**Hand-over after the visit to the municipal heat and power utilities' purchasing group**

They want a caged coaxial inspection drone: two rotors, one above the other, turning opposite ways inside a guard. Their inspectors now put up scaffolding in boilers, flue ducts and empty tanks just to look at a weld. The group buys by framework tender, about 200 craft a year, and tests samples against each figure below.

- It is handed in through access slots 350 mm wide and 150 mm high.
- Take-off mass is 600 g at most, so that a bump spares linings and coatings.
- It hovers for 15 minutes on a charge.
- It meets a wall at 1.5 m/s, from any side, and flies on.
- It can come to rest with its whole weight on one bolt head under the rotors, and nothing touches a blade.
- The pilot sees forward live, in colour or in thermal, and chooses between them in flight. Their ground sets use 2.4 GHz for control and 5.8 GHz for video.
- It can carry a further 20 g sensor at the nose.
- Batteries are changed without tools in under a minute.
- A switch on the outside stops every drive, whatever the software does. It must not be knocked by a wall.
- Sites are dry, 0 to 40 °C, with soot and dust. There is no explosive gas.
- The utilities' own workshops change blades with hand tools. The tender asks for this in writing.

We would build it as a small maker of unmanned aircraft. We assemble and test in house. Our usual suppliers cover machining, sheet metal, casting, printing in several plastics, plastics and foam moulding, composite tube and rod, springs, circuit boards, cable sets and surface treatment.

## Design

### What the slot and the quarter hour leave

The slot asks for a flat craft. A ball-shaped cage round rotors of 131 mm radius, with tips 43 mm above and below the middle, would be 2 × √(131² + 43²) = 276 mm high. I choose a ring 300 mm across, with flat guards above and below. It is 116 mm high over the guards' fittings.

My mass budget is 450 g. Adding up the pieces gives nearer 520 g before leads and board components, so I size flight for 520 g, or 5.1 N. The rotors sweep π × 0.131² = 0.054 m², and the ideal hover power is 5.1^1.5 / √(2 × 1.2 × 0.054) = 32 W. I allow about twice that, 65 W, or 16.3 Wh for 15 minutes. Rotors of 200 mm would need 65 × 261/200 = 85 W, or 21 Wh, more than the 20.5 Wh I carry.

### Two motors, tail to tail

One shaft inside another needs special motors and bearings. Two 2208 outrunners on one axis need only their shafts made to order. They hang with their bells toward the middle, and the control board lies between them. The pitch axes are 81 mm apart.

At 900 rpm/V a motor gives 60/(2π × 900) = 0.0106 N m per ampere. Hover takes about 0.042 N m at 5,200 rpm. At 7,000 rpm that grows to 0.042 × (7,000/5,200)² = 0.076 N m. This is above the 0.07 N m continuous rating but below the 0.12 N m peak, so full thrust is for bursts. It should lift at least 1.7 times the weight.

### Steering without a swashplate

Vanes under the rotors are simple. But turning a fifth of a 5 N wash, 50 mm below the centre of mass, gives only 0.05 N m, and the 20 g sensor alone takes 0.02 × 9.81 × 0.15 = 0.03 N m. Two swashplates would be strong enough, but they bring servos, links and ball joints that soot wears.

I let both blades of a rotor rock together about their long axis. A magnet under their yoke sits in a fixed coil, and a current that reverses twice a turn tips it, so one blade gains the pitch that the other loses. The coil gives 5.4 mN m per ampere, or 7.8 mN m at 1.45 A. I expect 9° of rock in hover and 5° at 7,000 rpm. Both figures need a bench test.

### A head that holds the blades' pull

A blade of glass-filled PA6 weighs about 5.2 g, centred at 57 mm. At 7,000 rpm (733 rad/s) it pulls 0.0052 × 0.057 × 733² = 160 N. The M2 screw then presses on the root with 160 / (2 × 2.45) = 33 MPa, against roughly 100 MPa for moist PA6-GF30; creep and fatigue there are still to be worked out and spin-tested. The two pulls cancel in the yoke, so the pitch bearings don't carry them. The yoke and hub are milled and turned in 7075 aluminium.

The bearings carry steering, 0.5 N m at most by estimate. Over a 13.3 mm span that is 38 N, plus 2.5 N of thrust, against a static rating of 99 N. The same moment gives 80 MPa in the 4 mm motor shaft. If the collar's clamping is ignored, it gives 164 MPa at the thread's 3.14 mm root. This bending reverses every turn, so the shaft's steel must be specified and its fatigue strength at the thread checked before release. The thread is left-hand on both motors and is locked with adhesive.

The yoke's rails meet the hub at 12°, just past the working 10° and before the magnet touches anything.

### Foam outside, posts behind

At 520 g and 1.5 m/s the craft brings 0.5 × 0.52 × 1.5² = 0.59 J. I take 80 N as the wall load, 40 N on each of two posts. The ring is moulded polypropylene foam, in two halves that meet at mid-height. It is 5 mm thick over most of its height and thicker at the rims and end panels. Eight nylon posts stand in its grooves.

From the side posts, four carbon tubes of 5 × 4 mm run to the centre. Three 4 × 3 mm struts go to each battery housing. A tube's end bears on π/4 × (5² − 4²) = 7.1 mm² of nylon, so 40 N gives 5.7 MPa, against about 45 MPa for sintered PA12. But 80 N needs 0.59 / 80 = 7.4 mm of crush, so the load is higher until the foam over the posts is thicker. Blade tips pass 6 mm inside the posts.

### Guards thin enough to blow through

Each guard has four 2.5 mm carbon rods, bonded through sintered fittings to a hoop of phenolic laminate. A closed mesh would keep more out, but it would stand in the wash of both rotors. All rods are seated at one height and are sprung 1.25 mm each way past each other, so none is notched. With the craft's weight on one crossing I estimate 2.6 mm of bending, against 4.5 mm to the lower blades at full pitch.

### Batteries that come out through the ring

A central pack would put the pilot's hand among the blades. I use two packs instead, 1,000 mAh behind and 850 mAh in front, where the shorter pack offsets the cameras. Each slides in through a slot in the foam. The slots are 33 mm high and the packs 30 mm. A sprung latch catches the pack's end, and a finger pushes the pack out from the far side. The price is that both housings stand in the rotors' wash.

### Boards and leads

Each motor has a drive board round it, with the motor bridge and the coil's H-bridge. A small board under each coil carries two Hall sensors that read the magnet. Battery leads run inside the lower struts, signal leads inside the uppermost ones. An ideal diode for each pack keeps one from charging the other. The control board floats on silicone grommets, so its leads to the drive boards have slack loops.

The arming switch feeds the gate drivers and the coil bridges' reference. Opening it stops all four drives. Its knob slides sideways and stays 2 mm inside the foam.

### Processes for 200 craft

Posts, housings, clamps and fittings have channels, latches and sockets in several directions, and none is needed in thousands except the 3,200 fittings. Sintered PA12 makes them without tools. The tube and strut seats are drilled afterwards in a jig, because they set the frame's alignment. Foam halves and blades earn moulds: the foam needs its cell structure and skin, and the blades must match each other. The bezel is turned, and the motor plates are milled in 6061.

Motors, coils, magnets, bearings, cameras, radios, packs, connectors, labels and carbon stock are bought.

### Building it and opening it again

1. The control board joins the two centre clamps, and the wired drive units screw on above and below.
2. Tubes, side frames and struts are bonded. The two housings follow with their posts.
3. The foam halves slide on from above and below, then the lens bezel is bonded. It has to follow the foam: the upper half's lens opening is only 16.6 mm wide at the seam, and the bezel is 18.6 mm. A warning label goes on each side of the upper half.
4. Rotor heads, guards and packs complete the craft.

A guard unclips through windows in the posts, and a blade then comes off with one screw and lock nut. A new upper foam half means breaking the bezel's bond, and a broken tube means cutting out bonded joints.

### Verdict on each target

- **200 a year:** met by the processes chosen.
- **350 × 150 mm slot:** met, 300 × 116 mm.
- **600 g:** not shown as modelled, about 520 g plus leads and board components, which are still to be added up. Leads, board components, closer rods, thicker foam, lamp, sensor mount and the 20 g sensor must share the 80 g that are left, so with the changes the target is open. To be weighed.
- **15 minutes:** not shown as modelled: 16.3 Wh of 20.5 Wh, on an allowed 65 W, before the weight of leads, board components and the extra sensor, a landing reserve and what the packs lose at 0 °C. At 600 g hover alone takes 65 × (600/520)^1.5 × 0.25 = 20.1 Wh, which leaves 0.4 Wh, or 1.6 W, for a lamp, closer guards and a reserve to land with: missed at that weight. The changed craft must weigh clearly less, or carry larger packs within the limit. To be flown.
- **Wall at 1.5 m/s:** missed at the switch, the bezel and the thermal camera's window, elsewhere to be tested. Only about 5 mm of foam covers the posts, and 5 mm at 80 N absorbs 0.4 J; the frame must take the rest. The diagonals have no post behind them. At the switch, hard parts touch after 2 mm of crush, and at the outer edges of window and bezel after 1.5 mm and less than 0.5 mm if the wall is met slightly askew. The foam must stand out further all round, to crush 0.5 × 0.6 × 1.5² / 80 = 8.4 mm at the 600 g limit before anything hard is met, and up to twice that, because foam yields softly at first. The slot has room, but it costs weight and perhaps some of the cameras' view.
- **Resting on a bolt head:** missed. A rod crossing carries the weight by estimate, but a rod hit between crossings gets less help and bends more, and a tall bolt head can pass through the wide gaps to the blades. The rods won't stop a point blow at flying speed either. A hand fits through the gaps too. Both guards need rods too close for a hand or a bolt head, and stiff enough between crossings; their spacing, weight and lost power have to be worked out. Fingers will still fit, so a yellow label on each side of the ring warns people to keep them out until the rotors stand still. Whether that is enough must be settled in a risk assessment before release.
- **Colour and thermal view, 2.4 and 5.8 GHz:** met by the modules chosen, except colour in the dark. Radio range inside steel is to be tested.
- **20 g sensor:** as modelled, lift allows it; hover then takes about 69 W, which the packs must cover for the quarter hour. There is no mount for it yet: missed in that respect. The camera carrier needs one, set behind the foam's crush. Under the cameras and their lower screw there is room for 36 × 19 × 13 mm, or just under 9 cm³, while 20 g at 1.5 g/cm³ fill 13 cm³. The buyer has to name the sensor's size and what it must see before mount and foam can be shaped for it.
- **Battery change:** no tools needed. Thicker foam puts latches and packs deeper inside the slots, which must widen outward for the fingers. The minute is to be timed with it.
- **Outside switch:** it stops every drive: met. A wall reaches the knob after 2 mm of crush: missed until the foam is thicker. Knocks are to be tested with the wall.
- **0 to 40 °C, soot:** to be tested. Motors and pitch bearings are not sealed. Soot can conduct, so the bare boards need a protective coating, and the drives' heat at 40 °C has to be worked out.
- **Blade change with hand tools:** met as modelled, though each guard has eight clips to release. The closer rods must leave a tool's way to them.

The thin swept blades also need a spin test for flutter up to 7,000 rpm. The craft has no lamp, so dark boilers need site lighting. The nose must carry one, at a cost in power still to be worked out.

Of these changes, the model that follows has only the warning labels yet. Guards, foam, the risk assessment and the strength checks on shaft and blades hold up its release; lamp, sensor mount and the full quarter hour must be ready for the tender's samples.

design.py (build123d, millimetres) builds the pieces and their assembly, and ends with product, the parts list, where each made piece names the folder of its shop programs. Its other words: bodies: what moves as one, the first standing still; joins: how the copies of a body hold; joints: a tree, each at 0 in the pose drawn; cables: drawn only; order: each copy with the way it comes from, and how far; show: about six seconds of the product at work; yearly: how many are made in a year; spec: the ratings, loads, sizes and flows of such a product; drives: what moves each axis; tools: tool points with their payload; balances: it walks, flies, swims or balances. Part 1 of 2:

FILE: design.py
"""Coaxial ring drone for indoor inspection: two counter-rotating rotors, each steered by a magnet in a fixed coil."""
from math import cos, radians, sin, sqrt, tan

from build123d import *


# Heights count from the ring's middle plane; the cameras look along -y.
MIDDLE = 58  # above the floor
GLUE_GAP = 0.1  # on the diameter of bonded seats
TUBE_GAP = 0.2  # on the diameter of the carbon tubes' seats, which are drilled out after sintering
PRINT_GAP = 0.15  # a side, where sintered pieces slide
LEAD_IN = 0.3
M2, M2_CLEAR, M2_INSERT, M2_INSERT_L = 2, 2.2, 3, 3
M25, M25_CLEAR, M25_INSERT, M25_INSERT_L = 2.5, 2.7, 3.5, 4
M3, M3_CLEAR, M4 = 3, 3.2, 4

# Foam ring
RING_R, RING_H, RIM_FILLET = 150, 57, 8
RING_WALL, POCKET_WALL, POCKET_H = 9.8, 5, 48
RING_DRAFT = 0.5
FOAM_GRIP = 0.3  # its grooves are this much narrower than the posts
PANEL_ANGLE = 20  # half of the thick front and rear panels
SLOT_H, SLOT_FILLET = 33, 7
SLOT_ROUND_END, SLOT_SQUARE_END = 23.5, 74  # degrees from the fore-and-aft axis
RECESS_W, RECESS_H = 74, 21
OPTICS_X, OPTICS_Z = 13, 5
LENS_OPENING, WINDOW_OPENING, OPENING_CORNER, OPENING_FILLET = 19.4, 18, 2.5, 2
SWITCH_OPENING = (26, 18)  # in the rear panel
LABEL_W, LABEL_H, LABEL_T, LABEL_Z = 60, 18, 0.1, 26  # warning labels, above the slots' rounded edges

# Guards and posts
HOOP_R, HOOP_T = 138.3, 1.2
ROD_D, ROD_Z, ROD_SEAT = 2.5, 55.4, 5
ROD_X, ROD_Y = 22, 32  # the fore-and-aft rods lie at +-ROD_X, the cross rods at +-ROD_Y
ROD_BOW = ROD_D / 2  # the rods are sprung past each other and press together at the crossings, with no fibre cut
END_Y, SIDE_X = 136, 134  # inner faces of the posts
POST_W, POST_D, POST_H, POST_WALL = 6, 6.5, 52, 1
FITTING_PROUD, HOOK_D = 0.5, 2.5
NOTCH_W, NOTCH_Z = POST_W + 2 * GLUE_GAP, ROD_Z - (ROD_D + GLUE_GAP) / 2
POST_SOCKET, SPIGOT_L, CLIP_L, CLIP_T, CLIP_BARB, CLIP_NOSE = 4, 3, 15, 1.2, 0.9, 2.5
SOCKET_W, SOCKET_OUT, SOCKET_IN, SOCKET_TOP, SOCKET_BOTTOM = 8, 5, 4.5, 4.5, -9
TIE_D, TIE_H = 4, 5  # the tie between two side posts
PAD_IN, PAD_OUT, PAD_H, PAD_D = 21.5, 29, 16, 4.8  # the end posts step outward past the cameras
MOUNT_X, MOUNT_Z, MOUNT_BOSS, MOUNT_SEAT = 25.5, 12, 6, 3

# Tubes
TUBE_D, TUBE_BORE, TUBE_START, TUBE_END = 5, 4, 1, 137.5  # each tube stops on the floors of both its seats
SOCKET_SEAT = TUBE_END - SIDE_X + SOCKET_OUT
STRUT_D, STRUT_BORE, STRUT_Z, STRUT_SEAT, STRUT_BOSS = 4, 3, 18, 6, 6
STRUT_START, STRUT_PAD = 32, 1.5

# Battery boxes: the packs slide in from outside, through the ring's slots on the +x side
BOX_W, BOX_H, BOX_WALL, BOX_CORNER, HOOD_END = 60, 44, 1, 2, -14
PACK_LENGTHS = REAR_PACK_L, FRONT_PACK_L = 66, 56  # the shorter front pack offsets the cameras' weight
PACK_D, PACK_H, PACK_ROUND = 22, 30, 3
BAY_D, BAY_H = PACK_D + 1.6, PACK_H + 0.8  # room for a pack's tolerance and 5% of swelling
BOX_D = BAY_D + 2 * BOX_WALL
REAR_MOUTH, FRONT_MOUTH, FLARE, FLARE_L = 21, 26, 1.5, 3  # where roof and inner wall end, and their lead-in
FINGER_HOLE = 19  # in the far wall, to push the pack out
CUSHION_W, CUSHION_T, CUSHION_SQUEEZE = 4.5, 3, 1  # foam pads hold the pack against its latch
LATCH_W, LATCH_L, LATCH_T, LATCH_Z, LATCH_BARB, LATCH_NOSE, LATCH_SLIT = 14, 29, 2.2, -7, 3, 10, 0.8  # it lets go at about 4 N
VENT_X, VENT_Z, VENT_L, VENT_W, VENT_STEP, VENT_ROW = 7.5, 11, 2.4, 1, 3.3, 1.9
XT30_W, XT30_T, XT30_L, XT30_GRIP, XT30_PITCH = 10.2, 5.2, 10, 8, 5  # XT30 plug: plus at its square edge, minus at the bevelled one
XT30_FACES = REAR_XT30, FRONT_XT30 = (39, 5.5), (32, 16)  # x and y of each socket's face; the plug's whole grip stands beyond box and pack
XT30_Z, XT30_RIB = -20.6, 8
REAR_STANDOFF, CARRIER_D = 3.4, 12  # from each box to its posts

# Cameras
BEZEL_D, BEZEL_OPENING, BEZEL_L, BEZEL_LIP, BEZEL_Y = 18.6, 12, 6, 1.5, 148
CAMERA_W, CAMERA_L, LENS_D, CAMERA_WALL = 19, 9, 14, 1.5  # 19 mm board camera with an M12 lens
THERMAL_W, THERMAL_L, CAMERA_BACK = 14, 21, BOX_D
WINDOW_W, WINDOW_T, WINDOW_Y = 16, 1, 147
VIDEO_LEADS_X, LEAD_Y, LEAD_SLOT = (-7, 10), CAMERA_BACK + 3, 3  # where the cameras' leads leave

# Radios and arming switch
VIDEO_X, VIDEO_Y, VIDEO_PORT_X, RECEIVER_X = 8, 12, -3.5, -13.5
VIDEO_SIZE, RECEIVER_SIZE, RADIO_BOARD = (18, 18, 4), (11, 3, 16), 1
AERIAL_D, AERIAL_BEND, AERIAL_L = 1, 4, 16
VIDEO_AERIAL_X, VIDEO_AERIAL_REACH, RECEIVER_AERIAL_Z, RECEIVER_AERIAL_REACH = 7, 29, -6, 9.5
SWITCH_SIZE, SWITCH_KNOB, SWITCH_THROW, SWITCH_STAND = (12.7, 6.4, 6.7), (4, 5, 4), 2.2, 4  # the knob stays 2 inside the foam's skin

# Centre stack
STACK = 17.5  # the four columns stand at +-STACK
COLUMN_D, WEB_T, SLEEVE_D, SLEEVE_L = 7, 2.5, 7.6, 52
SLEEVE_SEAT = SLEEVE_L / 2 - TUBE_START
ARM_W, ARM_D, BRACE = 5.6, 5, 3  # the upright that carries two strut sockets, and the clamp's braces
CONTROL_L, CONTROL_W, CONTROL_T = 76, 26, 1.2
GROMMET_X, GROMMET_Y, GROMMET_D, GROMMET_WAIST, GROMMET_BORE, GROMMET_LIP, LUG_H = 20, 9, 5.6, 4, 3, 1.7, 4
DRIVE_Z, DRIVE_T, DRIVE_W, DRIVE_HOLE = 16.8, 1.2, 44, 30
DRIVE_RIGHT, DRIVE_TONGUE, DRIVE_LEFT, DRIVE_LOBE = 31, 38, -34, 26
LEG_D, LEG_L = 5, 5
PLATE_Z = DRIVE_Z + DRIVE_T + LEG_L
PLATE_T, PLATE_CORNER, PLATE_BOSS, PLATE_BOSS_H = 1.6, 3.5, 5, 2.4
PLATE_BAYS = [(27, 14), (38.5, 21)]  # centre and radius of the scallops in its front and rear edges, and in its sides
SENSOR_Z = PLATE_Z + PLATE_T + PLATE_BOSS_H
SENSOR_W, SENSOR_T, SENSOR_CORNER, SENSOR_HOLE = 34, 1, 5, 8.2
HALL_R = 6.4  # the two Hall sensors face each other across the shaft
COIL_D, COIL_BORE, COIL_H, COIL_SEAT = 23, 17, 6, 1.5
COIL_Z = SENSOR_Z + SENSOR_T + COIL_SEAT
LUG_X, LUG_D, SUPPORT_T = 14.5, 5, 0.9

# Plugs
BUS_X, BUS_PITCH, BUS_PINS, BUS_SOCKET_H, BUS_PLUG_H, BUS_PIN_D, BUS_HOLE = 33, 2.54, 8, 3.7, 5, 0.64, 1
SH_W, SH_D, SH_H, SH_PLUG_W, SH_PLUG_H, SH_IN, SH_OUT = 8, 4.25, 2.9, 7, 1.9, 3, 2  # JST SH, six ways
BUS_KEY = (-BUS_PITCH / 2, -BUS_PITCH * (BUS_PINS - 1) / 2)  # this pin is left out, and its contact is stopped up
BUS_LOOP = 12  # slack of the silicone leads, beyond the plug
SH_INSET, PAYLOAD_X = 0.8, 8
PACK_PADS, BUS_PADS = [(25.8, -10.5), (31.2, -10.5)], [(35.4, 9.5), (35.4, 5.5)]  # wire holes in the control board, plus first
SIGNAL_PADS = [(31.7, -1.4 - 2.7 * n) for n in range(3)]  # arming line and serial pair
PHASE_PADS, COIL_PADS = [(18, y) for y in (-8.4, 0, 8.4)], [(-7.6, 12.6), (-10.6, 10.2)]  # in the drive board and the sensor board
POWER_WIRE, BUS_WIRE, PHASE_WIRE, SIGNAL_WIRE, COIL_WIRE = 1.4, 1.8, 1.8, 0.7, 0.4
CONTACT_GRIP = 0.02

# Motor: 2208 outrunner with M3 holes on the usual 16 x 19 cross, ordered with a 4 mm shaft whose threaded end is on the base's side
MOTOR_D, MOTOR_L, MOTOR_BASE_D, MOTOR_BASE_T, MOTOR_PILOT, MOTOR_GAP = 28, 17.5, 24, 3, 8, 2
MOTOR_HOLES = [(r * cos(radians(a)), r * sin(radians(a))) for r, a in ((8, 45), (9.5, 135), (8, 225), (9.5, 315))]
STATOR_D, STATOR_L, SHAFT_THREAD, COLLAR_D = 22, 8, 5, 7

# Rotor head; heights count from the pitch axis, x runs along the blades
PITCH_Z = 40.5
HUB_L, HUB_W, HUB_CORNER, EYE_L, EYE_ROUND = 14.6, 8, 1.5, 2, 3
BAR_TOP, BAR_BOTTOM, BOSS_D, BOSS_BOTTOM = -9.2, -10.6, 7, -15.5
BEARING_D, BEARING_L, FLANGE_D, FLANGE_T, INNER_RING_D, BEARING_BORE = 6, 2.5, 7.2, 0.6, 3.2, 2  # MF62ZZ
BEARING_SEAT = BEARING_D + 0.02
SHAFT_D, SHAFT_L, BOLT_HOLE = BEARING_BORE - 0.01, 21, 2.1  # the pitch shaft slips through the bearings
BUSH_D, BUSH_L = 3, 2.5  # the bushes centre the shaft in the yoke and bear on the inner rings
BUSH_SEAT = BUSH_D + 0.02
MAGNET_D, MAGNET_T, MAGNET_TOP, MAGNET_SEAT = 10, 4, -3.5, 1
MAGNET_FLATS = 9  # the poles lie on the flats, which the yoke's claws hold square to the blades; either way round serves
YOKE_L, YOKE_W, YOKE_CROWN, YOKE_ARC = HUB_L + 2 * (FLANGE_T + BUSH_L) + 0.1, 11.4, 4, 7
YOKE_WINDOW_L, YOKE_CORNER = HUB_L + 2 * FLANGE_T + 0.5, 1.1
YOKE_WINDOW_W = 9.45  # its rails meet the hub at 12 degrees, before the magnet touches anything
BRIDGE_L, BRIDGE_TOP = 6, -2
GRIP_END, GRIP_W, GRIP_H, GRIP_ROUND, FORK_GAP = 18.5, 7, 6, 1.5, 2.5
BOLT_X, BOLT_Y = 15, 1.1  # the screw lies in the line of the swept blade's pull
PITCH_RANGE = 10
SHAFT_SEAT = PITCH_Z + BOSS_BOTTOM - PLATE_Z  # the motor shaft's collar, above the mounting face

# Blade
GATE_ROOM = 0.7  # between the root's end and the yoke, for a gate mark that stands up to 0.5 proud
ROOT_START, ROOT_END, ROOT_W, ROOT_T, BLADE_LAND = YOKE_L / 2 + GATE_ROOM, 21, 9, 2.45, 0.8
LIP_START, LIP_H, LIP_PLAY = 12.2, 1, 0.05  # two lips embrace the fork and fix the blade's sweep
PIP_X, PIP_D, PIP_H, PIP_STEP, UPPER_PIPS, LOWER_PIPS = 19.8, 1.2, 0.8, 2.4, 1, 2  # pips mark a blade's top face and its hand
BLADE_SWEEP = 6  # degrees back: lift acts behind the pitch axis and offsets the rocking yoke's inertia at every speed
# A thick neck and a light tip keep the blade from fluttering; the rise keeps the lower rotor's trailing edges off its guard
BLADE_ROWS = [  # radius, leading edge, trailing edge, angle, thickness, camber, rise above the pitch axis
    (19, 4.2, 4.2, 0, 2.4, 0, 0), (24, 4.8, 5.2, 10, 4, 0.1, 0.2), (31, 8, 12, 21, 3.6, 0.6, 0.8), (40, 10.5, 17, 21, 3, 1.1, 1.7),
    (55, 11, 16, 16.5, 2.2, 1.1, 1.3), (75, 10, 13, 13, 1.6, 0.9, 1), (98, 8, 9.5, 10, 1.3, 0.7, 0.8), (116, 6, 6.8, 8.5, 1.1, 0.4, 0.8),
    (125, 4.2, 4.8, 8, 1, 0.2, 0.8), (130, 1.5, 2, 8, 1, 0.1, 0.8)]

UPPER_AZIMUTH, LOWER_AZIMUTH, LOWER_ROCK = 41, 141, -PITCH_RANGE

ON_BASE = (Align.CENTER, Align.CENTER, Align.MIN)
HANGING = (Align.CENTER, Align.CENTER, Align.MAX)
SIDES = (1, -1)
# A post's place: x points outward from its inner face.
SIDE_POSTS = [Rot(0, 0, a) * Pos(SIDE_X, s * ROD_Y) for a in (0, 180) for s in SIDES]
END_POSTS = [Rot(0, 0, a) * Pos(END_Y, s * ROD_X) for a in (90, 270) for s in SIDES]
COLUMNS = [(sx * STACK, sy * STACK) for sx in SIDES for sy in SIDES]
GROMMETS = [(sx * GROMMET_X, sy * GROMMET_Y) for sy in SIDES for sx in SIDES]
MOUNTS = [(sx * MOUNT_X, sz * MOUNT_Z) for sx in SIDES for sz in SIDES]
STRUTS = [(-ROD_X, STRUT_Z), (-ROD_X, -STRUT_Z), (STACK, MOUNT_Z)]  # x and z in a box
REAR_FACE = END_Y - REAR_STANDOFF - BOX_D  # the boxes' faces toward the axis
FRONT_FACE = END_Y - CARRIER_D - BOX_D
ROOF = BAY_H / 2 + BOX_WALL
PACK_START = BOX_WALL + CUSHION_T - CUSHION_SQUEEZE - BOX_W / 2


def block(x, y, z, mode=Mode.ADD):
    """A box between the limits x, y and z, in the part that is being built."""
    with Locations(tuple(sum(v) / 2 for v in (x, y, z))):
        Box(*(abs(v[1] - v[0]) for v in (x, y, z)), mode=mode)


def across(y):
    """The upright plane at y, with x to the right and z up; it faces -y."""
    return Plane.XZ.offset(-y)


def bore(plane, d, depth, lead=LEAD_IN):
    """A flat-bottomed hole with a lead-in, as a tool body that enters against the plane's normal."""
    r = d / 2
    outline = Wire.make_polygon([(0, 0, 0), (r + lead, 0, 0), (r, 0, -lead), (r, 0, -depth), (0, 0, -depth)])
    return plane * Solid.revolve(Face(outline), 360, Axis.Z)


# ---------------------------------------------------------------- ring

def drafted(r, z):
    return r - z * tan(radians(RING_DRAFT)), z


def ring_half(side):
    """One half of the foam ring, standing on the seam. The lower half (side -1) is turned over about y in the product."""
    with BuildPart(mode=Mode.PRIVATE) as slots:
        with BuildSketch(Plane.YZ.rotated((0, 0, SLOT_ROUND_END))):
            with Locations((-RING_R, 0)):
                Rectangle(4 * RING_WALL, SLOT_H)
        revolve(axis=Axis.Z, revolution_arc=SLOT_SQUARE_END - SLOT_ROUND_END)
        with BuildSketch(Plane(Rot(0, 0, SLOT_ROUND_END) * across(2 * RING_WALL - RING_R).location)):
            Circle(SLOT_H / 2)
        extrude(amount=4 * RING_WALL)
        mirror(about=Plane.YZ)
        mirror(about=Plane.XZ)
    with BuildPart(mode=Mode.PRIVATE) as hollow:
        with BuildSketch(Plane.XZ):
            Polygon((0, 0), drafted(RING_R - POCKET_WALL, 0), drafted(RING_R - POCKET_WALL, POCKET_H), (0, POCKET_H), align=None)
        revolve(axis=Axis.Z)
        with BuildSketch(Plane.XY.offset(-1)):
            for s in SIDES:
                Polygon((0, s), (-s * RING_R * tan(radians(PANEL_ANGLE)), s * RING_R), (s * RING_R * tan(radians(PANEL_ANGLE)), s * RING_R), align=None)
        panels = extrude(amount=RING_H, dir=(0, 0, 1), mode=Mode.PRIVATE)
        add(panels - Solid.make_box(RECESS_W, 3 * RING_R, RECESS_H + 2, Plane((-RECESS_W / 2, -1.5 * RING_R, -2))), mode=Mode.SUBTRACT)
    with BuildPart() as half:
        with BuildSketch(Plane.XZ) as section:
            seat = HOOP_R + HOOP_T + GLUE_GAP  # the guard's hoop lies in this step and holds the foam down
            Polygon(drafted(RING_R - RING_WALL, 0), drafted(RING_R, 0), drafted(RING_R, RING_H), (seat + 0.1, RING_H), (seat, POST_H), (HOOP_R, POST_H),
                    (HOOP_R + 0.1, POCKET_H), drafted(RING_R - RING_WALL, POCKET_H), align=None)
            fillet(section.vertices().group_by(Axis.Y)[-1].sort_by(Axis.X)[-1], RIM_FILLET)
        revolve(axis=Axis.Z)
        add(slots.part, mode=Mode.SUBTRACT)
        outside = lambda e: all(sqrt(p.X**2 + p.Y**2) > RING_R - 1 for p in (e @ 0, e @ 0.5, e @ 1))
        fillet([e for e in half.edges(Select.LAST) if outside(e) and (e @ 0.5).Z > 0.55 * SLOT_H / 2], SLOT_FILLET)
        # Openings for the lens and the thermal window
        with BuildSketch(across(-RING_R)):
            with Locations((side * OPTICS_X, side * OPTICS_Z)):
                Circle(LENS_OPENING / 2)
            with Locations((-side * OPTICS_X, side * OPTICS_Z)):
                RectangleRounded(WINDOW_OPENING, WINDOW_OPENING, OPENING_CORNER)
        extrude(amount=-2 * RING_WALL, mode=Mode.SUBTRACT)
        fillet([e for e in half.edges(Select.LAST) if outside(e) and (e @ 0.5).Z > 0.1], OPENING_FILLET)
        # Opening for the arming switch
        with BuildSketch(across(RING_R)):
            RectangleRounded(*SWITCH_OPENING, 2 * OPENING_CORNER)
        extrude(amount=2 * RING_WALL, mode=Mode.SUBTRACT)
        fillet([e for e in half.edges(Select.LAST) if outside(e) and (e @ 0.5).Z > 0.1], OPENING_FILLET)
        add(hollow.part, mode=Mode.SUBTRACT)
        # Grooves for the posts and rod fittings
        with BuildSketch():
            with Locations(*SIDE_POSTS, *END_POSTS):
                Rectangle(2 * (POST_D + GLUE_GAP), POST_W - FOAM_GRIP)
        extrude(amount=RING_H, mode=Mode.SUBTRACT)
    return half.part


def make_upper_ring():
    return ring_half(1)


def make_lower_ring():
    return ring_half(-1)


# ---------------------------------------------------------------- guards and posts

def make_rim_hoop():
    """A band with a notch for each rod fitting."""
    with BuildPart() as hoop:
        add(sleeve(2 * (HOOP_R + HOOP_T), 2 * HOOP_R, RING_H - POST_H, POST_H))
        with BuildSketch(Plane.XY.offset(NOTCH_Z)):
            with Locations(*SIDE_POSTS, *END_POSTS):
                Rectangle(2 * POST_D, NOTCH_W)
        extrude(amount=RING_H - NOTCH_Z, mode=Mode.SUBTRACT)
    return hoop.part


def make_rod_fitting():
    """It hooks over the hoop, holds a rod's end in its groove and clips into the end of a post."""
    inner, outer, wide = POST_WALL + PRINT_GAP, POST_D - POST_WALL - PRINT_GAP, POST_W / 2 - POST_WALL - PRINT_GAP
    catch, groove = POST_H - CLIP_L - GLUE_GAP, ROD_D + GLUE_GAP
    with BuildPart() as fitting:
        block((-FITTING_PROUD, POST_D), (-POST_W / 2, POST_W / 2), (POST_H, MIDDLE))
        chamfer(fitting.edges().group_by(Axis.Z)[-1], LEAD_IN)
        block((-FITTING_PROUD, HOOK_D), (-POST_W, POST_W), (POST_H, NOTCH_Z), Mode.SUBTRACT)
        block((-FITTING_PROUD, HOOK_D), (-groove / 2, groove / 2), (POST_H, MIDDLE), Mode.SUBTRACT)
        with BuildSketch(Plane.YZ.offset(HOOK_D)):
            with Locations((0, ROD_Z + ROD_D / 2)):
                SlotCenterToCenter(ROD_D, groove, rotation=90)
        extrude(amount=ROD_SEAT + PRINT_GAP - HOOK_D, mode=Mode.SUBTRACT)
        with BuildSketch(across(0)):  # spigot and clip
            Polygon((outer, POST_H), (inner, POST_H), (inner, catch), (inner - CLIP_BARB, catch), (inner - CLIP_BARB, catch - 0.5), (inner + 0.3, catch - CLIP_NOSE),
                    (inner + CLIP_T, catch - CLIP_NOSE), (inner + CLIP_T, POST_H - SPIGOT_L), (outer - 0.6, POST_H - SPIGOT_L), (outer, POST_H - SPIGOT_L + 0.6), align=None)
        extrude(amount=wide, both=True)
        with BuildSketch(Plane.YZ):  # the clip's nose narrows to find the post's mouth
            for s in SIDES:
                Polygon((s * wide, catch - 1), (s * (wide - 2 * LEAD_IN), catch - CLIP_NOSE), (s * wide, catch - CLIP_NOSE), align=None)
        extrude(amount=POST_D, both=True, mode=Mode.SUBTRACT)
    return fitting.part


def guard_rod(reach, crossing, bow):
    """A straight rod as it lies in the guard: level in its seats, and sprung aside by bow between the crossings."""
    with BuildPart() as rod:
        with BuildLine(Plane.XZ) as path:
            Line((-crossing, bow), (crossing, bow))
            for s in SIDES:
                Spline((s * crossing, bow), (s * reach, 0), tangents=[(s, 0), (s, 0)])
                Line((s * reach, 0), (s * (reach + ROD_SEAT), 0))
        with BuildSketch(Plane.YZ.offset(-reach - ROD_SEAT)):
            Circle(ROD_D / 2)
        sweep(path=path.line)
    return rod.part


def make_cross_rod():
    return guard_rod(SIDE_X, ROD_X + ROD_D, -ROD_BOW)


def make_long_rod():
    return guard_rod(END_Y, ROD_Y + ROD_D, ROD_BOW)


def post_channel(solid):
    """A channel that is open toward the foam, closed to a socket at each end and left solid between the heights given."""
    wide = POST_W / 2 - POST_WALL
    with BuildPart(mode=Mode.PRIVATE) as post:
        block((0, POST_D), (-POST_W / 2, POST_W / 2), (-POST_H, POST_H))
        for s, stop in zip(SIDES, solid):
            block((POST_WALL, POST_D - POST_WALL), (-wide, wide), (stop, s * POST_H), Mode.SUBTRACT)
            block((POST_WALL, POST_D), (-wide, wide), (stop, s * (POST_H - POST_SOCKET)), Mode.SUBTRACT)
            with BuildSketch(Plane.XY.offset(s * POST_H)) as mouth:
                with Locations((POST_D / 2, 0)):
                    Rectangle(POST_D - 2 * (POST_WALL - LEAD_IN), 2 * (wide + LEAD_IN))
            extrude(mouth.sketch, amount=-s * 2 * LEAD_IN, taper=30, mode=Mode.SUBTRACT)
            # The guard's clip catches in this window, and is pushed back through it
            block((0, POST_WALL), (-wide, wide), (s * (POST_H - CLIP_L), s * (POST_H - CLIP_L - CLIP_NOSE - 0.3)), Mode.SUBTRACT)
    return post.part


def frame_mouths():
    return [Plane((-SOCKET_OUT, s * ROD_Y, 0), z_dir=(-1, 0, 0)) for s in SIDES]


def make_side_frame():
    """Two posts and the tie between them; on its two tubes it can't turn."""
    with BuildPart(mode=Mode.PRIVATE) as post:
        add(post_channel((SOCKET_TOP, -SOCKET_TOP)))
        block((-SOCKET_OUT, SOCKET_IN), (-SOCKET_W / 2, SOCKET_W / 2), (-SOCKET_TOP, SOCKET_TOP))
        block((-SOCKET_OUT, POST_WALL), (-SOCKET_W / 2, SOCKET_W / 2), (SOCKET_BOTTOM, -SOCKET_TOP))
    with BuildPart() as frame:
        span = (SOCKET_W / 2 - ROD_Y, ROD_Y - SOCKET_W / 2)
        block((0, TIE_D), span, (-TIE_H / 2, TIE_H / 2))
        block((POST_WALL, TIE_D), span, (POST_WALL - TIE_H / 2, TIE_H / 2 - POST_WALL), Mode.SUBTRACT)
        with Locations(*[(0, s * ROD_Y) for s in SIDES]):
            add(post.part)
        for mouth in frame_mouths():
            add([bore(mouth, TUBE_D + TUBE_GAP, SOCKET_SEAT), bore(mouth, TUBE_BORE, SOCKET_OUT + POST_D)], mode=Mode.SUBTRACT)
    return frame.part


def make_end_post():
    """Its pad steps toward +y; turned over, the same post serves the other side."""
    step = PAD_IN - ROD_X + POST_W / 2
    with BuildPart() as post:
        add(post_channel((RECESS_H, -RECESS_H)))
        block((PAD_D, POST_D), (-POST_W, POST_W), (-PAD_H, PAD_H), Mode.SUBTRACT)
        with BuildSketch(Plane.YZ):
            edge, out = POST_W / 2, PAD_OUT - ROD_X
            Polygon((0, -PAD_H - out + edge), (edge, -PAD_H - out + edge), (out, -PAD_H), (out, PAD_H), (edge, PAD_H + out - edge), (0, PAD_H + out - edge), align=None)
        extrude(amount=PAD_D)
        with BuildSketch(Plane.YZ):
            Polygon((-edge, -PAD_H), (step - edge, step - PAD_H), (step - edge, PAD_H - step), (-edge, PAD_H), align=None)
        extrude(amount=POST_D, mode=Mode.SUBTRACT)
        with Locations(Plane.YZ.offset(PAD_D)):
            with Locations(*[(MOUNT_X - ROD_X, s * MOUNT_Z) for s in SIDES]):
                CounterBoreHole(M2_CLEAR / 2, 2.15, PAD_D - MOUNT_SEAT)
    return post.part


def sleeve(d, inside, length, start=0):
    with BuildPart() as part:
        with BuildSketch(Plane.XY.offset(start)):
            Circle(d / 2)
            Circle(inside / 2, mode=Mode.SUBTRACT)
        extrude(amount=length)
    return part.part


def make_support_tube():
    return sleeve(TUBE_D, TUBE_BORE, TUBE_END - TUBE_START)


def make_rear_strut():
    return sleeve(STRUT_D, STRUT_BORE, REAR_FACE - STRUT_PAD - STRUT_START)


def make_front_strut():
    return sleeve(STRUT_D, STRUT_BORE, FRONT_FACE - STRUT_PAD - STRUT_START)


# ---------------------------------------------------------------- housings; y runs outward from the face toward the axis

def battery_bay(pack_l, mouth, socket_x, socket_y):
    """A tunnel that takes a pack from +x, with a latch in its inner wall and the XT30 socket's sleeve under its mouth."""
    half, top, wall, high, back = BOX_W / 2, BOX_H / 2, BOX_WALL, BAY_H / 2, BOX_D - BOX_WALL
    catch = PACK_START + pack_l
    root, arm = catch - LATCH_L, (LATCH_Z - LATCH_W / 2, LATCH_Z + LATCH_W / 2)
    with BuildPart(mode=Mode.PRIVATE) as bay:
        block((-half, mouth), (0, BOX_D), (-ROOF, top))
        fillet(bay.edges().filter_by(Axis.Y).group_by(Axis.X)[0].sort_by(Axis.Z)[-1], BOX_CORNER)
        block((-half, half), (0, BOX_D), (-ROOF, -high))
        block((-half, half), (back, BOX_D), (-ROOF, ROOF))
        # Lips round the mouth carry the lead-in
        block((mouth - FLARE_L, mouth), (-FLARE, 0), (-ROOF, ROOF))
        block((half - FLARE_L, half), (BOX_D, BOX_D + FLARE), (-ROOF, ROOF))
        block((half - FLARE_L, half), (0, BOX_D), (-ROOF - FLARE, -ROOF))
        block((wall - half, half), (wall, back), (-high, high), Mode.SUBTRACT)
        block((BOX_CORNER - half, mouth - FLARE_L), (wall, back), (ROOF, top), Mode.SUBTRACT)
        with BuildSketch(across(wall)):
            Polygon((mouth - FLARE_L, high), (mouth, high), (mouth, high + FLARE), align=None)
            Polygon((half - FLARE_L, -high), (half, -high - FLARE), (half, -high), align=None)
        extrude(amount=BAY_D, dir=(0, 1, 0), mode=Mode.SUBTRACT)
        with BuildSketch(Plane.XY.offset(-high)):
            Polygon((mouth - FLARE_L, wall), (mouth, wall - FLARE), (mouth, wall), align=None)
            Polygon((half - FLARE_L, back), (half, back), (half, back + FLARE), align=None)
        extrude(amount=BAY_H, dir=(0, 0, 1), mode=Mode.SUBTRACT)
        # A finger pushes the pack out through the far wall; the floor's openings cool it
        with BuildSketch(Plane.YZ.offset(-half)):
            with Locations((BOX_D / 2, 0)):
                RectangleRounded(FINGER_HOLE, FINGER_HOLE, 3)
        extrude(amount=wall, mode=Mode.SUBTRACT)
        with BuildSketch(Plane.XY.offset(-ROOF)):
            with Locations((-10, BOX_D / 2), (10, BOX_D / 2)):
                RectangleRounded(16, 14, 3)
        extrude(amount=wall, mode=Mode.SUBTRACT)
        # Latch: an arm on a thickened root, whose whole nose is a ramp and the pad that a finger presses
        block((root - 6, root), (wall - LATCH_T, 0), (-ROOF, arm[1] + LATCH_SLIT))
        block((root, half), (-FLARE, wall), (arm[0] - LATCH_SLIT, arm[1] + LATCH_SLIT), Mode.SUBTRACT)
        with BuildSketch(Plane.XY.offset(arm[0])):
            tip = catch + LATCH_NOSE
            Polygon((root, wall - LATCH_T), (tip, wall - LATCH_T), (tip, 0), (catch + 0.8, wall + LATCH_BARB), (catch, wall + LATCH_BARB), (catch, wall), (root, wall), align=None)
        extrude(amount=LATCH_W, dir=(0, 0, 1))
        # Sleeve for the XT30 socket, on two ribs and with a shoulder behind it
        wide, thick, tail = XT30_W + 2 * GLUE_GAP, XT30_T + 2 * GLUE_GAP, socket_x - XT30_L
        for s in SIDES:
            with BuildSketch(across(socket_y + s * (wide + wall) / 2)):
                Polygon((tail - XT30_RIB, -ROOF), (tail - wall, XT30_Z), (half - wall, XT30_Z), (half - wall, -ROOF), align=None)
            extrude(amount=wall / 2, both=True)
        for start, end, grow, mode in ((tail - wall, socket_x, wall, Mode.ADD), (tail, socket_x, 0, Mode.SUBTRACT), (tail - wall, tail, -wall, Mode.SUBTRACT)):
            block((start, end), (socket_y - wide / 2 - grow, socket_y + wide / 2 + grow), (XT30_Z - thick / 2 - grow, XT30_Z + thick / 2 + grow), mode)
    return bay.part


def strut_mouths():
    return [Plane((x, -STRUT_PAD - STRUT_SEAT, z), z_dir=(0, -1, 0)) for x, z in STRUTS]


def battery_box(bay, standoff):
    """A bay with three strut sockets toward the axis and four bosses toward its posts."""
    with BuildPart(mode=Mode.PRIVATE) as box:
        add(bay)
        for s in SIDES:  # pads hand the struts' push to roof and floor
            block((-ROD_X - STRUT_BOSS / 2, -ROD_X + STRUT_BOSS / 2), (0, 2 * STRUT_PAD), (s * ROOF, s * (STRUT_Z + STRUT_BOSS / 2)))
        block((STACK - STRUT_BOSS / 2, STACK + STRUT_BOSS / 2), (-STRUT_PAD, 0), (MOUNT_Z, BOX_H / 2 - BOX_CORNER))
        with BuildSketch(across(0)):
            with Locations(*STRUTS):
                Circle(STRUT_BOSS / 2)
        extrude(amount=STRUT_PAD + STRUT_SEAT)
        for mouth, way in zip(strut_mouths(), (3 * STRUT_PAD, 3 * STRUT_PAD, 1.2)):  # leads run in the first two
            add([bore(mouth, STRUT_D + TUBE_GAP, STRUT_SEAT), bore(mouth, STRUT_BORE, STRUT_SEAT + way)], mode=Mode.SUBTRACT)
        with BuildSketch(across(BOX_D)):
            with Locations(*MOUNTS):
                Circle(MOUNT_BOSS / 2)
        extrude(amount=-standoff)
        add([bore(Plane((x, BOX_D + standoff, z), z_dir=(0, 1, 0)), M2_INSERT, standoff + BOX_WALL, 0.2) for x, z in MOUNTS], mode=Mode.SUBTRACT)
    return box.part


def make_rear_housing():
    top, (w, _, h), eye = BOX_H / 2, SWITCH_SIZE, REAR_XT30[1] + 1.5
    with BuildPart() as housing:
        add(battery_box(battery_bay(REAR_PACK_L, REAR_MOUTH, *REAR_XT30), REAR_STANDOFF))
        # A hood covers the signal lead, which leaves through the back
        block((BOX_CORNER - BOX_W / 2, HOOD_END), (0, BOX_D), (top - BOX_WALL, top))
        add(bore(Plane((HOOD_END - 2.5, BOX_D, STRUT_Z + 0.5), z_dir=(0, 1, 0)), STRUT_BORE + 0.6, BOX_WALL), mode=Mode.SUBTRACT)
        with BuildSketch(across(BOX_D)):  # the back stands up behind the mouth as a flange
            with Locations((BOX_W / 2 - MOUNT_BOSS, top)):
                RectangleRounded(2 * MOUNT_BOSS, top - BAY_H / 2 + BOX_CORNER, BOX_CORNER, align=(Align.CENTER, Align.MAX))
            with Locations((0, BAY_H / 2)):
                Rectangle(BOX_W, BOX_H, align=(Align.CENTER, Align.MAX), mode=Mode.SUBTRACT)
        extrude(amount=BOX_WALL)
        with BuildSketch(across(0)):
            for row, count in ((1, 2), (0, 3), (-1, 2)):
                with Locations((VENT_X, VENT_Z + row * VENT_ROW)):
                    with GridLocations(VENT_STEP, 0, count, 1):
                        SlotOverall(VENT_L, VENT_W)
        extrude(amount=-BOX_WALL, mode=Mode.SUBTRACT)
        # An eye under the floor holds the socket's leads
        block((-BOX_WALL, BOX_WALL), (eye - 3, eye + 3), (-ROOF, -ROOF - 4))
        block((-BOX_WALL, BOX_WALL), (eye - 2, eye + 2), (-ROOF, -ROOF - 3), Mode.SUBTRACT)
        # Two cheeks hold the arming switch out into the foam's opening
        for s in SIDES:
            block((s * (w / 2 - 1), s * (w / 2 + 1.2)), (BOX_D, BOX_D + SWITCH_STAND + 4), (-h / 2 - 1.1, h / 2 + 1.1))
        with Locations((0, BOX_D + SWITCH_STAND, 0)):
            Box(w + 2 * GLUE_GAP, BOX_D, h + 2 * GLUE_GAP, align=(Align.CENTER, Align.MIN, Align.CENTER), mode=Mode.SUBTRACT)
    return housing.part


def make_camera_carrier():
    """The front battery box with sleeves for both cameras"""
    cell = CAMERA_W + 2 * PRINT_GAP
    bay = mirror(battery_bay(FRONT_PACK_L, FRONT_MOUTH, *FRONT_XT30), Plane.YZ)
    with BuildPart() as carrier:
        add(battery_box(bay, CARRIER_D))
        block((BOX_CORNER + 3 - FRONT_MOUTH, BOX_W / 2 - BOX_CORNER), (BOX_D - BOX_WALL, BOX_D), (ROOF, BOX_H / 2), Mode.SUBTRACT)  # way for the video leads and the aerial
        block((-ROD_X - STRUT_BORE / 2 - 0.5, -ROD_X), (2 * STRUT_PAD, BOX_D / 2), (ROOF + 0.5, BOX_H / 2), Mode.SUBTRACT)  # and for the lead from the strut
        with BuildSketch(across(CAMERA_BACK)):  # the cameras' backs lie on the rims of two openings
            with Locations(*[(s * OPTICS_X, OPTICS_Z) for s in SIDES]):
                Circle(THERMAL_W / 2 - 1.5)
            with Locations((0, -MOUNT_Z + 2)):
                SlotOverall(2 * STACK, 6)
        extrude(amount=BOX_WALL, mode=Mode.SUBTRACT)
        with BuildSketch(across(BOX_D)):
            with Locations(*[(s * MOUNT_X, 0) for s in SIDES]):
                Rectangle(BOX_WALL, 2 * MOUNT_Z - M2_INSERT - 1)
        extrude(amount=-CARRIER_D)
        with BuildSketch(across(CAMERA_BACK)):
            with Locations((-OPTICS_X, OPTICS_Z)):
                RectangleRounded(cell + 2 * CAMERA_WALL, cell + 2 * CAMERA_WALL, CAMERA_WALL)
        extrude(amount=1 - CARRIER_D)
        with BuildSketch(across(CAMERA_BACK)):
            with Locations((OPTICS_X, OPTICS_Z)):
                RectangleRounded(WINDOW_W, WINDOW_W, 2)
        extrude(amount=-(WINDOW_Y - WINDOW_T - FRONT_FACE - CAMERA_BACK))
        with BuildSketch(across(CAMERA_BACK)):
            with Locations((-OPTICS_X, OPTICS_Z)):
                Rectangle(cell, cell)
            with Locations((OPTICS_X, OPTICS_Z)):
                RectangleRounded(THERMAL_W + 2 * GLUE_GAP, THERMAL_W + 2 * GLUE_GAP, 1.1)
        extrude(amount=-2 * CARRIER_D, mode=Mode.SUBTRACT)
        add([bore(Plane((x, BOX_D + CARRIER_D, z), z_dir=(0, 1, 0)), M2_INSERT, CARRIER_D, 0.2) for x, z in MOUNTS], mode=Mode.SUBTRACT)
        with Locations((-OPTICS_X, CAMERA_BACK + CAMERA_L / 2, OPTICS_Z)):
            Cylinder(M2_CLEAR / 2, cell + 2 * CAMERA_WALL, mode=Mode.SUBTRACT)
        # Each camera's lead slides in with it, along a slot that is open to the sleeve's mouth
        with BuildSketch(Plane.XY.offset(OPTICS_Z)):
            with Locations(*[(x, LEAD_Y + CARRIER_D) for x in VIDEO_LEADS_X]):
                SlotCenterToCenter(2 * CARRIER_D, LEAD_SLOT, rotation=90)
        extrude(amount=cell, mode=Mode.SUBTRACT)
    return carrier.part


def make_lens_bezel():
    """Its front face is at z = 0."""
    with BuildPart() as bezel:
        with BuildSketch(Plane.XZ) as section:
            seat = (LENS_D + GLUE_GAP) / 2
            Polygon((BEZEL_OPENING / 2, 0), (BEZEL_D / 2, 0), (BEZEL_D / 2, BEZEL_L), (seat, BEZEL_L), (seat, BEZEL_LIP), (BEZEL_OPENING / 2, BEZEL_LIP), align=None)
            chamfer([v for v in section.vertices() if v.Y in (0, BEZEL_L)], LEAD_IN)
        revolve(axis=Axis.Z)
    return bezel.part


# ---------------------------------------------------------------- centre stack

def sleeve_mouths():
    return [Plane((s * SLEEVE_L / 2, ROD_Y, 0), z_dir=(s, 0, 0)) for s in SIDES]


def clamp_mouths():
    return [Plane((x, STRUT_START + STRUT_SEAT, z), z_dir=(0, 1, 0)) for x, z in STRUTS]


def make_tube_clamp():
    """Two columns of the stack, seats for two support tubes, three strut sockets and two lugs for the control board"""
    lug_top = -CONTROL_T / 2 - GROMMET_LIP
    with BuildPart() as clamp:
        with Locations(*[(s * STACK, STACK) for s in SIDES]):
            Cylinder(COLUMN_D / 2, 2 * DRIVE_Z)
        with Locations((0, ROD_Y)):
            Cylinder(SLEEVE_D / 2, SLEEVE_L, rotation=(0, 90, 0))
        for s in SIDES:
            with BuildSketch(Plane.YZ.offset(s * STACK)):
                Polygon((STACK, 1 - DRIVE_Z), (ROD_Y, -3), (ROD_Y, 3), (STACK, DRIVE_Z - 1), align=None)
            extrude(amount=WEB_T / 2, both=True)
            with BuildSketch(Plane.XY.offset(lug_top)):
                SlotArc(Edge.make_line((s * GROMMET_X, GROMMET_Y), (s * STACK, STACK)), MOUNT_BOSS)
            extrude(amount=LUG_H, dir=(0, 0, -1))
            with BuildSketch(Plane.XY.offset(-BRACE - 0.5)):  # a diagonal takes the tubes' push to the column
                SlotArc(Edge.make_line((s * STACK, STACK), (s * 5, ROD_Y - 1)), BRACE - 1)
            extrude(amount=BRACE)
        block((-ROD_X - ARM_W / 2, -STACK + WEB_T / 2), (STRUT_START - STRUT_PAD, STRUT_START - STRUT_PAD + ARM_D), (-STRUT_Z / 2, STRUT_Z / 2))
        block((-ROD_X - ARM_W / 2, -ROD_X + ARM_W / 2), (STRUT_START - STRUT_PAD, STRUT_START - STRUT_PAD + ARM_D), (1 - STRUT_Z, STRUT_Z - 1))
        block((STACK - WEB_T / 2, STACK + WEB_T / 2), (STACK, STRUT_START), (MOUNT_Z - 2, MOUNT_Z + 2))
        block((STACK - WEB_T / 2, STACK + WEB_T / 2), (STRUT_START - BRACE, STRUT_START + 1), (0, MOUNT_Z))
        for mouth, floor in zip(clamp_mouths(), (STRUT_PAD, STRUT_PAD, 2 * STRUT_PAD)):
            with BuildSketch(mouth):
                Circle(STRUT_BOSS / 2)
            extrude(amount=-STRUT_SEAT - floor)
            add([bore(mouth, STRUT_D + TUBE_GAP, STRUT_SEAT), bore(mouth, STRUT_BORE, STRUT_SEAT + STRUT_PAD)], mode=Mode.SUBTRACT)
        for s, mouth in zip(SIDES, sleeve_mouths()):
            add([bore(mouth, TUBE_D + TUBE_GAP, SLEEVE_SEAT), bore(mouth, TUBE_BORE, SLEEVE_L / 2)], mode=Mode.SUBTRACT)
            add([bore(Plane((s * STACK, STACK, up * DRIVE_Z), z_dir=(0, 0, up)), M25_INSERT, DRIVE_Z, 0.2) for up in SIDES], mode=Mode.SUBTRACT)
            add(bore(Plane((s * GROMMET_X, GROMMET_Y, lug_top)), M2_INSERT, LUG_H, 0.2), mode=Mode.SUBTRACT)
    return clamp.part


def plate_outline():
    with BuildSketch(mode=Mode.PRIVATE) as outline:
        side = 2 * (STACK + PLATE_CORNER)
        RectangleRounded(side, side, PLATE_CORNER)
        for start, (distance, radius) in zip((90, 0), PLATE_BAYS):
            with PolarLocations(distance, 2, start):
                Circle(radius, mode=Mode.SUBTRACT)
        fillet([v for v in outline.vertices() if min(abs(v.X), abs(v.Y)) < STACK - 1], PLATE_CORNER)
    return outline.sketch


def make_support_plate():
    with BuildPart() as plate:
        extrude(plate_outline(), amount=PLATE_T)
        with Locations(*[(s * LUG_X, 0) for s in SIDES]):
            Cylinder(PLATE_BOSS / 2, PLATE_T + PLATE_BOSS_H, align=ON_BASE)
            Hole(M2 / 2)
        Hole((MOTOR_PILOT + 0.1) / 2)
        with Locations(*MOTOR_HOLES):
            Hole(M3_CLEAR / 2)
        with Locations(*COLUMNS):  # four legs stand on the drive board
            Cylinder(LEG_D / 2, LEG_L, align=HANGING)
            Hole(M25_CLEAR / 2)
    return plate.part


def make_coil_support():
    """A ring that stands clear of the sensor board on two lugs."""
    with BuildPart() as support:
        with BuildSketch(Plane.XY.offset(COIL_SEAT)):
            Circle(COIL_D / 2)
            Circle(COIL_BORE / 2 + 0.3, mode=Mode.SUBTRACT)
        extrude(amount=-SUPPORT_T)
        with BuildSketch():
            SlotCenterToCenter(2 * LUG_X, LUG_D)
            Circle(COIL_D / 2 - 2, mode=Mode.SUBTRACT)
        extrude(amount=COIL_SEAT)
        with BuildSketch(Plane.XY.offset(COIL_SEAT)):  # four tabs centre the coil
            Circle(COIL_D / 2 + 0.9)
            add(Sketch() + [Rot(0, 0, a) * Face.make_rect(2 * COIL_D, 2.5) for a in (25, -25)], mode=Mode.INTERSECT)
            Circle(COIL_D / 2 - 1, mode=Mode.SUBTRACT)
        extrude(amount=SUPPORT_T, both=True)
        with Locations((0, 0, COIL_SEAT)):
            Cylinder((COIL_D + GLUE_GAP) / 2, COIL_H, align=ON_BASE, mode=Mode.SUBTRACT)
        with Locations(*[(s * LUG_X, 0) for s in SIDES]):
            Hole(M2_CLEAR / 2)
    return support.part


def make_sensor_board():
    with BuildPart() as board:
        with BuildSketch() as outline:
            Rectangle(SENSOR_W, SENSOR_W)
            chamfer(outline.vertices(), SENSOR_CORNER)
            Circle(SENSOR_HOLE / 2, mode=Mode.SUBTRACT)
        extrude(amount=SENSOR_T)
        with Locations(*[(s * LUG_X, 0) for s in SIDES]):
            Hole(M2_CLEAR / 2)
    return board.part


def make_drive_board():
    edge, lobe, corner = DRIVE_W / 2, DRIVE_LOBE / 2, 3
    half = [(DRIVE_TONGUE, lobe - 1), (DRIVE_RIGHT, lobe + 1), (DRIVE_RIGHT, edge - corner), (DRIVE_RIGHT - corner, edge), (corner - edge, edge),
            (-edge, edge - corner), (-edge - corner, lobe), (DRIVE_LEFT + corner, lobe), (DRIVE_LEFT, lobe - corner)]
    with BuildPart() as board:
        with BuildSketch() as outline:
            Polygon(*half, *[(x, -y) for x, y in reversed(half)], align=None)
            fillet(outline.vertices(), 1.5)
            Circle(DRIVE_HOLE / 2, mode=Mode.SUBTRACT)
        extrude(amount=DRIVE_T)
        with Locations(*COLUMNS):
            Hole(M25_CLEAR / 2)
        with Locations((BUS_X, 0)):
            with GridLocations(BUS_PITCH, BUS_PITCH, 2, BUS_PINS):
                Hole(BUS_HOLE / 2)
    return board.part


def make_control_board():
    with BuildPart() as board:
        with BuildSketch():
            RectangleRounded(CONTROL_L, CONTROL_W, 2)
        extrude(amount=CONTROL_T)
        with Locations(*GROMMETS):
            Hole(GROMMET_WAIST / 2)
    return board.part


# ---------------------------------------------------------------- rotor head

def make_hub():
    """A fork on the motor shaft. The yoke comes down over its two bearing eyes with the magnet already in place."""
    with BuildPart() as hub:
        with BuildSketch(Plane.XY.offset(BAR_BOTTOM)):
            RectangleRounded(HUB_L, HUB_W, HUB_CORNER)
        extrude(amount=HUB_W / 2 - BAR_BOTTOM)
        with BuildSketch(Plane.YZ) as crown:
            with Locations((0, HUB_W / 2)):
                Rectangle(HUB_W, HUB_W / 2 - BAR_BOTTOM, align=(Align.CENTER, Align.MAX))
            fillet(crown.vertices().group_by(Axis.Y)[-1], EYE_ROUND)
        extrude(amount=HUB_L, both=True, mode=Mode.INTERSECT)
        block((EYE_L - HUB_L / 2, HUB_L / 2 - EYE_L), (-HUB_W, HUB_W), (BAR_TOP, HUB_W), Mode.SUBTRACT)
        with Locations((0, 0, BAR_BOTTOM)):
            Cylinder(BOSS_D / 2, BAR_BOTTOM - BOSS_BOTTOM, align=HANGING)
        chamfer(hub.edges().group_by(Axis.Z)[0], LEAD_IN)
        with Locations((0, 0, BAR_TOP)):
            Hole(M4 / 2, BAR_TOP - BOSS_BOTTOM)
        for s in SIDES:  # both seats are reamed in line, with room for retaining compound
            add(bore(Plane((s * HUB_L / 2, 0, 0), z_dir=(s, 0, 0)), BEARING_SEAT, HUB_L / 2, 0.15), mode=Mode.SUBTRACT)
    return hub.part


def yoke_outline():
    with BuildSketch(mode=Mode.PRIVATE) as outline:
        Rectangle(YOKE_L, YOKE_W)
        Rectangle(2 * GRIP_END, GRIP_W)
        fillet([v for v in outline.vertices() if abs(v.X) < GRIP_END and abs(v.Y) < YOKE_W / 2], 1.1)
        fillet([v for v in outline.vertices() if abs(v.X) > GRIP_END - 0.1], GRIP_ROUND)
    return outline.sketch


def magnet_outline(gap=0):
    with BuildSketch(mode=Mode.PRIVATE) as outline:
        Circle((MAGNET_D + gap) / 2)
        Rectangle(2 * MAGNET_D, MAGNET_FLATS + gap, mode=Mode.INTERSECT)
    return outline.sketch

def make_yoke():
    """A frame round the hub's eyes, with a fork for each blade and a bridge that carries the magnet."""
    bottom = -GRIP_H / 2
    with BuildPart() as yoke:
        with BuildSketch(Plane.XY.offset(bottom)):
            add(yoke_outline())
        extrude(amount=YOKE_ARC)
        with Locations((0, 0, YOKE_CROWN - YOKE_ARC)):
            Cylinder(YOKE_ARC, 3 * GRIP_END, rotation=(0, 90, 0), mode=Mode.INTERSECT)
        for s in SIDES:
            block((s * YOKE_L / 2, s * GRIP_END), (-YOKE_W, YOKE_W), (GRIP_H / 2, YOKE_CROWN), Mode.SUBTRACT)
            block((s * YOKE_L / 2, s * GRIP_END), (-YOKE_W, YOKE_W), (-FORK_GAP / 2, FORK_GAP / 2), Mode.SUBTRACT)
        block((-BRIDGE_L / 2, BRIDGE_L / 2), (-YOKE_W / 2, YOKE_W / 2), (MAGNET_TOP - MAGNET_SEAT, bottom))
        with BuildSketch(Plane.XY.offset(BRIDGE_TOP)):
            RectangleRounded(YOKE_WINDOW_L, YOKE_WINDOW_W, YOKE_CORNER)
        extrude(amount=YOKE_ARC, mode=Mode.SUBTRACT)
        with BuildSketch(Plane.XY.offset(bottom)):
            with Locations(*[(s * (YOKE_WINDOW_L + BRIDGE_L) / 4, 0) for s in SIDES]):
                RectangleRounded((YOKE_WINDOW_L - BRIDGE_L) / 2, YOKE_WINDOW_W, YOKE_CORNER)
        extrude(amount=BRIDGE_TOP - bottom, mode=Mode.SUBTRACT)
        with BuildSketch(Plane.XY.offset(MAGNET_TOP)):
            add(magnet_outline(GLUE_GAP))
        extrude(amount=-MAGNET_T, mode=Mode.SUBTRACT)
        with Locations(*[(s * BOLT_X, s * BOLT_Y) for s in SIDES]):
            Hole(BOLT_HOLE / 2)
        Cylinder(BUSH_SEAT / 2, 2 * GRIP_END, rotation=(0, 90, 0), mode=Mode.SUBTRACT)  # reamed, with room for retaining compound; its grooves in the forks lead the bushes in
    return yoke.part


def blade_line(row, hand, face):
    """Points from the leading to the trailing edge of one row: its upper face (1), mean line (0) or lower face (-1)."""
    radius, lead, trail, angle, thick, camber, rise = row
    points, back = [], (radius - BLADE_ROWS[0][0]) * tan(radians(BLADE_SWEEP))
    for s in (0, 0.02, 0.08, 0.2, 0.35, 0.55, 0.78, 1):
        along = lead - s * (lead + trail)
        depth = BLADE_LAND + (thick - BLADE_LAND) * 2.6 * sqrt(s) * (1 - s)
        points.append(Vector(radius, hand * (along * cos(radians(angle)) - back), rise + along * sin(radians(angle)) + 4 * camber * s * (1 - s) + face * depth / 2))
    return points


def blade(hand, pips):
    """It points along +x and leads toward +y (hand 1, anticlockwise from above) or -y."""
    sections = []
    for row in BLADE_ROWS:
        top, under = (blade_line(row, hand, face) for face in SIDES)
        edges = [Edge.make_spline(top), Edge.make_line(top[-1], under[-1]), Edge.make_spline(under[::-1]), Edge.make_line(under[0], top[0])]
        sections.append(Face(Wire(edges)))
    with BuildPart() as part:
        loft(sections)
        with BuildSketch():
            with Locations(((ROOT_START + ROOT_END) / 2, 0)):
                RectangleRounded(ROOT_END - ROOT_START, ROOT_W, 1)
        extrude(amount=ROOT_T / 2, both=True)
        for s in SIDES:
            block((LIP_START, GRIP_END), (s * (GRIP_W + LIP_PLAY) / 2, s * ROOT_W / 2), (0, ROOT_T / 2 + LIP_H))
        with Locations((PIP_X, 0)):
            with GridLocations(0, PIP_STEP, 1, pips):
                Cylinder(PIP_D / 2, ROOT_T / 2 + PIP_H, align=ON_BASE)
        with Locations((BOLT_X, -hand * BOLT_Y)):
            Hole(BOLT_HOLE / 2)
    return part.part


def make_upper_blade():
    return blade(-1, UPPER_PIPS)


def make_lower_blade():
    """The upper blade's mirror image, so that the rotors turn against each other and both blow down"""
    return blade(1, LOWER_PIPS)


# ---------------------------------------------------------------- bought parts

def make_motor_stator():
    """The mounting face is at z = 0: base, bearing tube, twelve wound teeth."""
    core = -MOTOR_BASE_T - MOTOR_GAP - 1.5
    with BuildPart() as stator:
        Cylinder(MOTOR_BASE_D / 2, MOTOR_BASE_T, align=HANGING)
        Cylinder(MOTOR_PILOT / 2, 0.8, align=ON_BASE)
        Cylinder(5, STATOR_L - core, align=HANGING)
        with BuildSketch(Plane.XY.offset(core)):
            Circle(STATOR_D / 2)
            Circle(STATOR_D / 2 - 0.8, mode=Mode.SUBTRACT)
            with PolarLocations(STATOR_D / 2, 12, 15):
                Rectangle(3, 1.2, mode=Mode.SUBTRACT)
            with PolarLocations(7.6, 12):
                Rectangle(5.8, 1.6)
        extrude(amount=-STATOR_L)
        with Locations((0, 0, core - STATOR_L / 2)):
            with PolarLocations(8.1, 12):
                Box(3.4, 3, STATOR_L + 1.8)
        Hole((M4 + 0.1) / 2)
        with Locations(*MOTOR_HOLES):
            Hole(M3 / 2, MOTOR_BASE_T)
    return stator.part


def make_motor_rotor():
    """The bell with fourteen magnets, and the shaft with its collar and M4 end."""
    seat = SHAFT_SEAT
    with BuildPart() as rotor:
        with BuildSketch(Plane.XZ):
            rim, r, shaft, collar = -MOTOR_BASE_T - MOTOR_GAP, MOTOR_D / 2, M4 / 2, COLLAR_D / 2
            Polygon((0, seat + SHAFT_THREAD), (shaft, seat + SHAFT_THREAD), (shaft, seat), (collar, seat), (collar, 0.85), (shaft, 0.85), (shaft, -14.55), (collar, -14.55),
                    (collar, 1.5 - MOTOR_L), (r - 1, 1.5 - MOTOR_L), (r - 1, rim), (r, rim), (r, 1 - MOTOR_L), (r - 1, -MOTOR_L), (0, -MOTOR_L), align=None)
        revolve(axis=Axis.Z)
        with Locations((0, 0, rim - 1.5)):
            with PolarLocations(STATOR_D / 2 + 1.25, 14):
                Box(1.9, 4, STATOR_L, align=HANGING)
        with Locations((0, 0, -MOTOR_L)):
            with PolarLocations(8, 6):
                Cylinder(2.8, 1.5, align=ON_BASE, mode=Mode.SUBTRACT)
    return rotor.part


def make_coil():
    return sleeve(COIL_D, COIL_BORE, COIL_H)


def make_magnet():
    with BuildPart() as magnet:
        extrude(magnet_outline(), amount=MAGNET_T)
        chamfer(magnet.edges().filter_by(Plane.XY), LEAD_IN)
    return magnet.part


def make_pitch_shaft():
    with BuildPart() as shaft:
        Cylinder(SHAFT_D / 2, SHAFT_L, align=ON_BASE)
        chamfer(shaft.edges().filter_by(GeomType.CIRCLE), LEAD_IN)
    return shaft.part


def make_bearing_outer_ring():
    """The flange stands on z = 0."""
    with BuildPart() as ring:
        Cylinder(FLANGE_D / 2, FLANGE_T, align=ON_BASE)
        Cylinder(BEARING_D / 2, BEARING_L - FLANGE_T, align=HANGING)
        Hole((INNER_RING_D + 0.1) / 2)
    return ring.part


def make_bearing_inner_ring():
    return sleeve(INNER_RING_D, BEARING_BORE, BEARING_L, FLANGE_T - BEARING_L)


def make_pitch_bush():
    with BuildPart() as bush:
        add(sleeve(BUSH_D, BEARING_BORE, BUSH_L))
        chamfer(bush.edges().filter_by(GeomType.CIRCLE), 0.1)
    return bush.part


def screw(d, length, head_d, head_h, crown, key):
    """With a hexagon socket, or a cross recess if key is 0."""
    with BuildPart() as part:
        Cylinder(head_d / 2, head_h, align=ON_BASE)
        fillet(part.edges().sort_by(Axis.Z)[-1], crown)
        Cylinder(d / 2, length, align=HANGING)
        chamfer(part.edges().sort_by(Axis.Z)[0], 0.12 * d)
        with BuildSketch(Plane.XY.offset(head_h)):
            if key:
                RegularPolygon(key / 2, 6, major_radius=False)
            else:
                Rectangle(d, d / 4)
                Rectangle(d / 4, d)
        extrude(amount=-0.55 * head_h, mode=Mode.SUBTRACT)
    return part.part


def pan_screw(length):
    return screw(M2, length, 4, 1.6, 0.9, 0)


def make_stack_screw():
    return screw(M25, 12, 4.5, 2.5, 0.25, 2)


def make_motor_screw():
    return screw(M3, 5, 5.7, 1.65, 1.4, 2)


def make_blade_nut():
    with BuildPart() as nut:
        with BuildSketch():
            RegularPolygon(2, 6, major_radius=False)
        extrude(amount=1.6)
        Cylinder(1.9, 2.2, align=ON_BASE)
        Hole(M2 / 2)
    return nut.part


def make_grommet():
    with BuildPart() as grommet:
        Cylinder(GROMMET_D / 2, CONTROL_T + 2 * GROMMET_LIP)
        add(sleeve(2 * GROMMET_D, GROMMET_WAIST, CONTROL_T, -CONTROL_T / 2), mode=Mode.SUBTRACT)
        Hole(GROMMET_BORE / 2)
    return grommet.part


def make_grommet_sleeve():
    """The board's screw clamps through it, not through the rubber."""
    return sleeve(GROMMET_BORE, M2_CLEAR, CONTROL_T + 2 * GROMMET_LIP)


def battery(length):
    with BuildPart() as pack:
        Box(length, PACK_D, PACK_H, align=ON_BASE)
        fillet(pack.edges().filter_by(Axis.X), PACK_ROUND)
        chamfer(pack.faces().filter_by(Axis.X).edges(), 0.5)
    return pack.part


def make_pack_pad():
    with BuildPart() as pad:
        Box(CUSHION_T, PACK_D - 4, CUSHION_W)
    return pad.part


def xt30_body(length, shrink=0):
    """The XT30's section, keyed by two bevelled corners."""
    with BuildPart(mode=Mode.PRIVATE) as body:
        Box(XT30_T - 2 * shrink, XT30_W - 2 * shrink, length, align=ON_BASE)
        chamfer(body.edges().filter_by(Axis.Z).group_by(Axis.Y)[-1], 1)
    return body.part
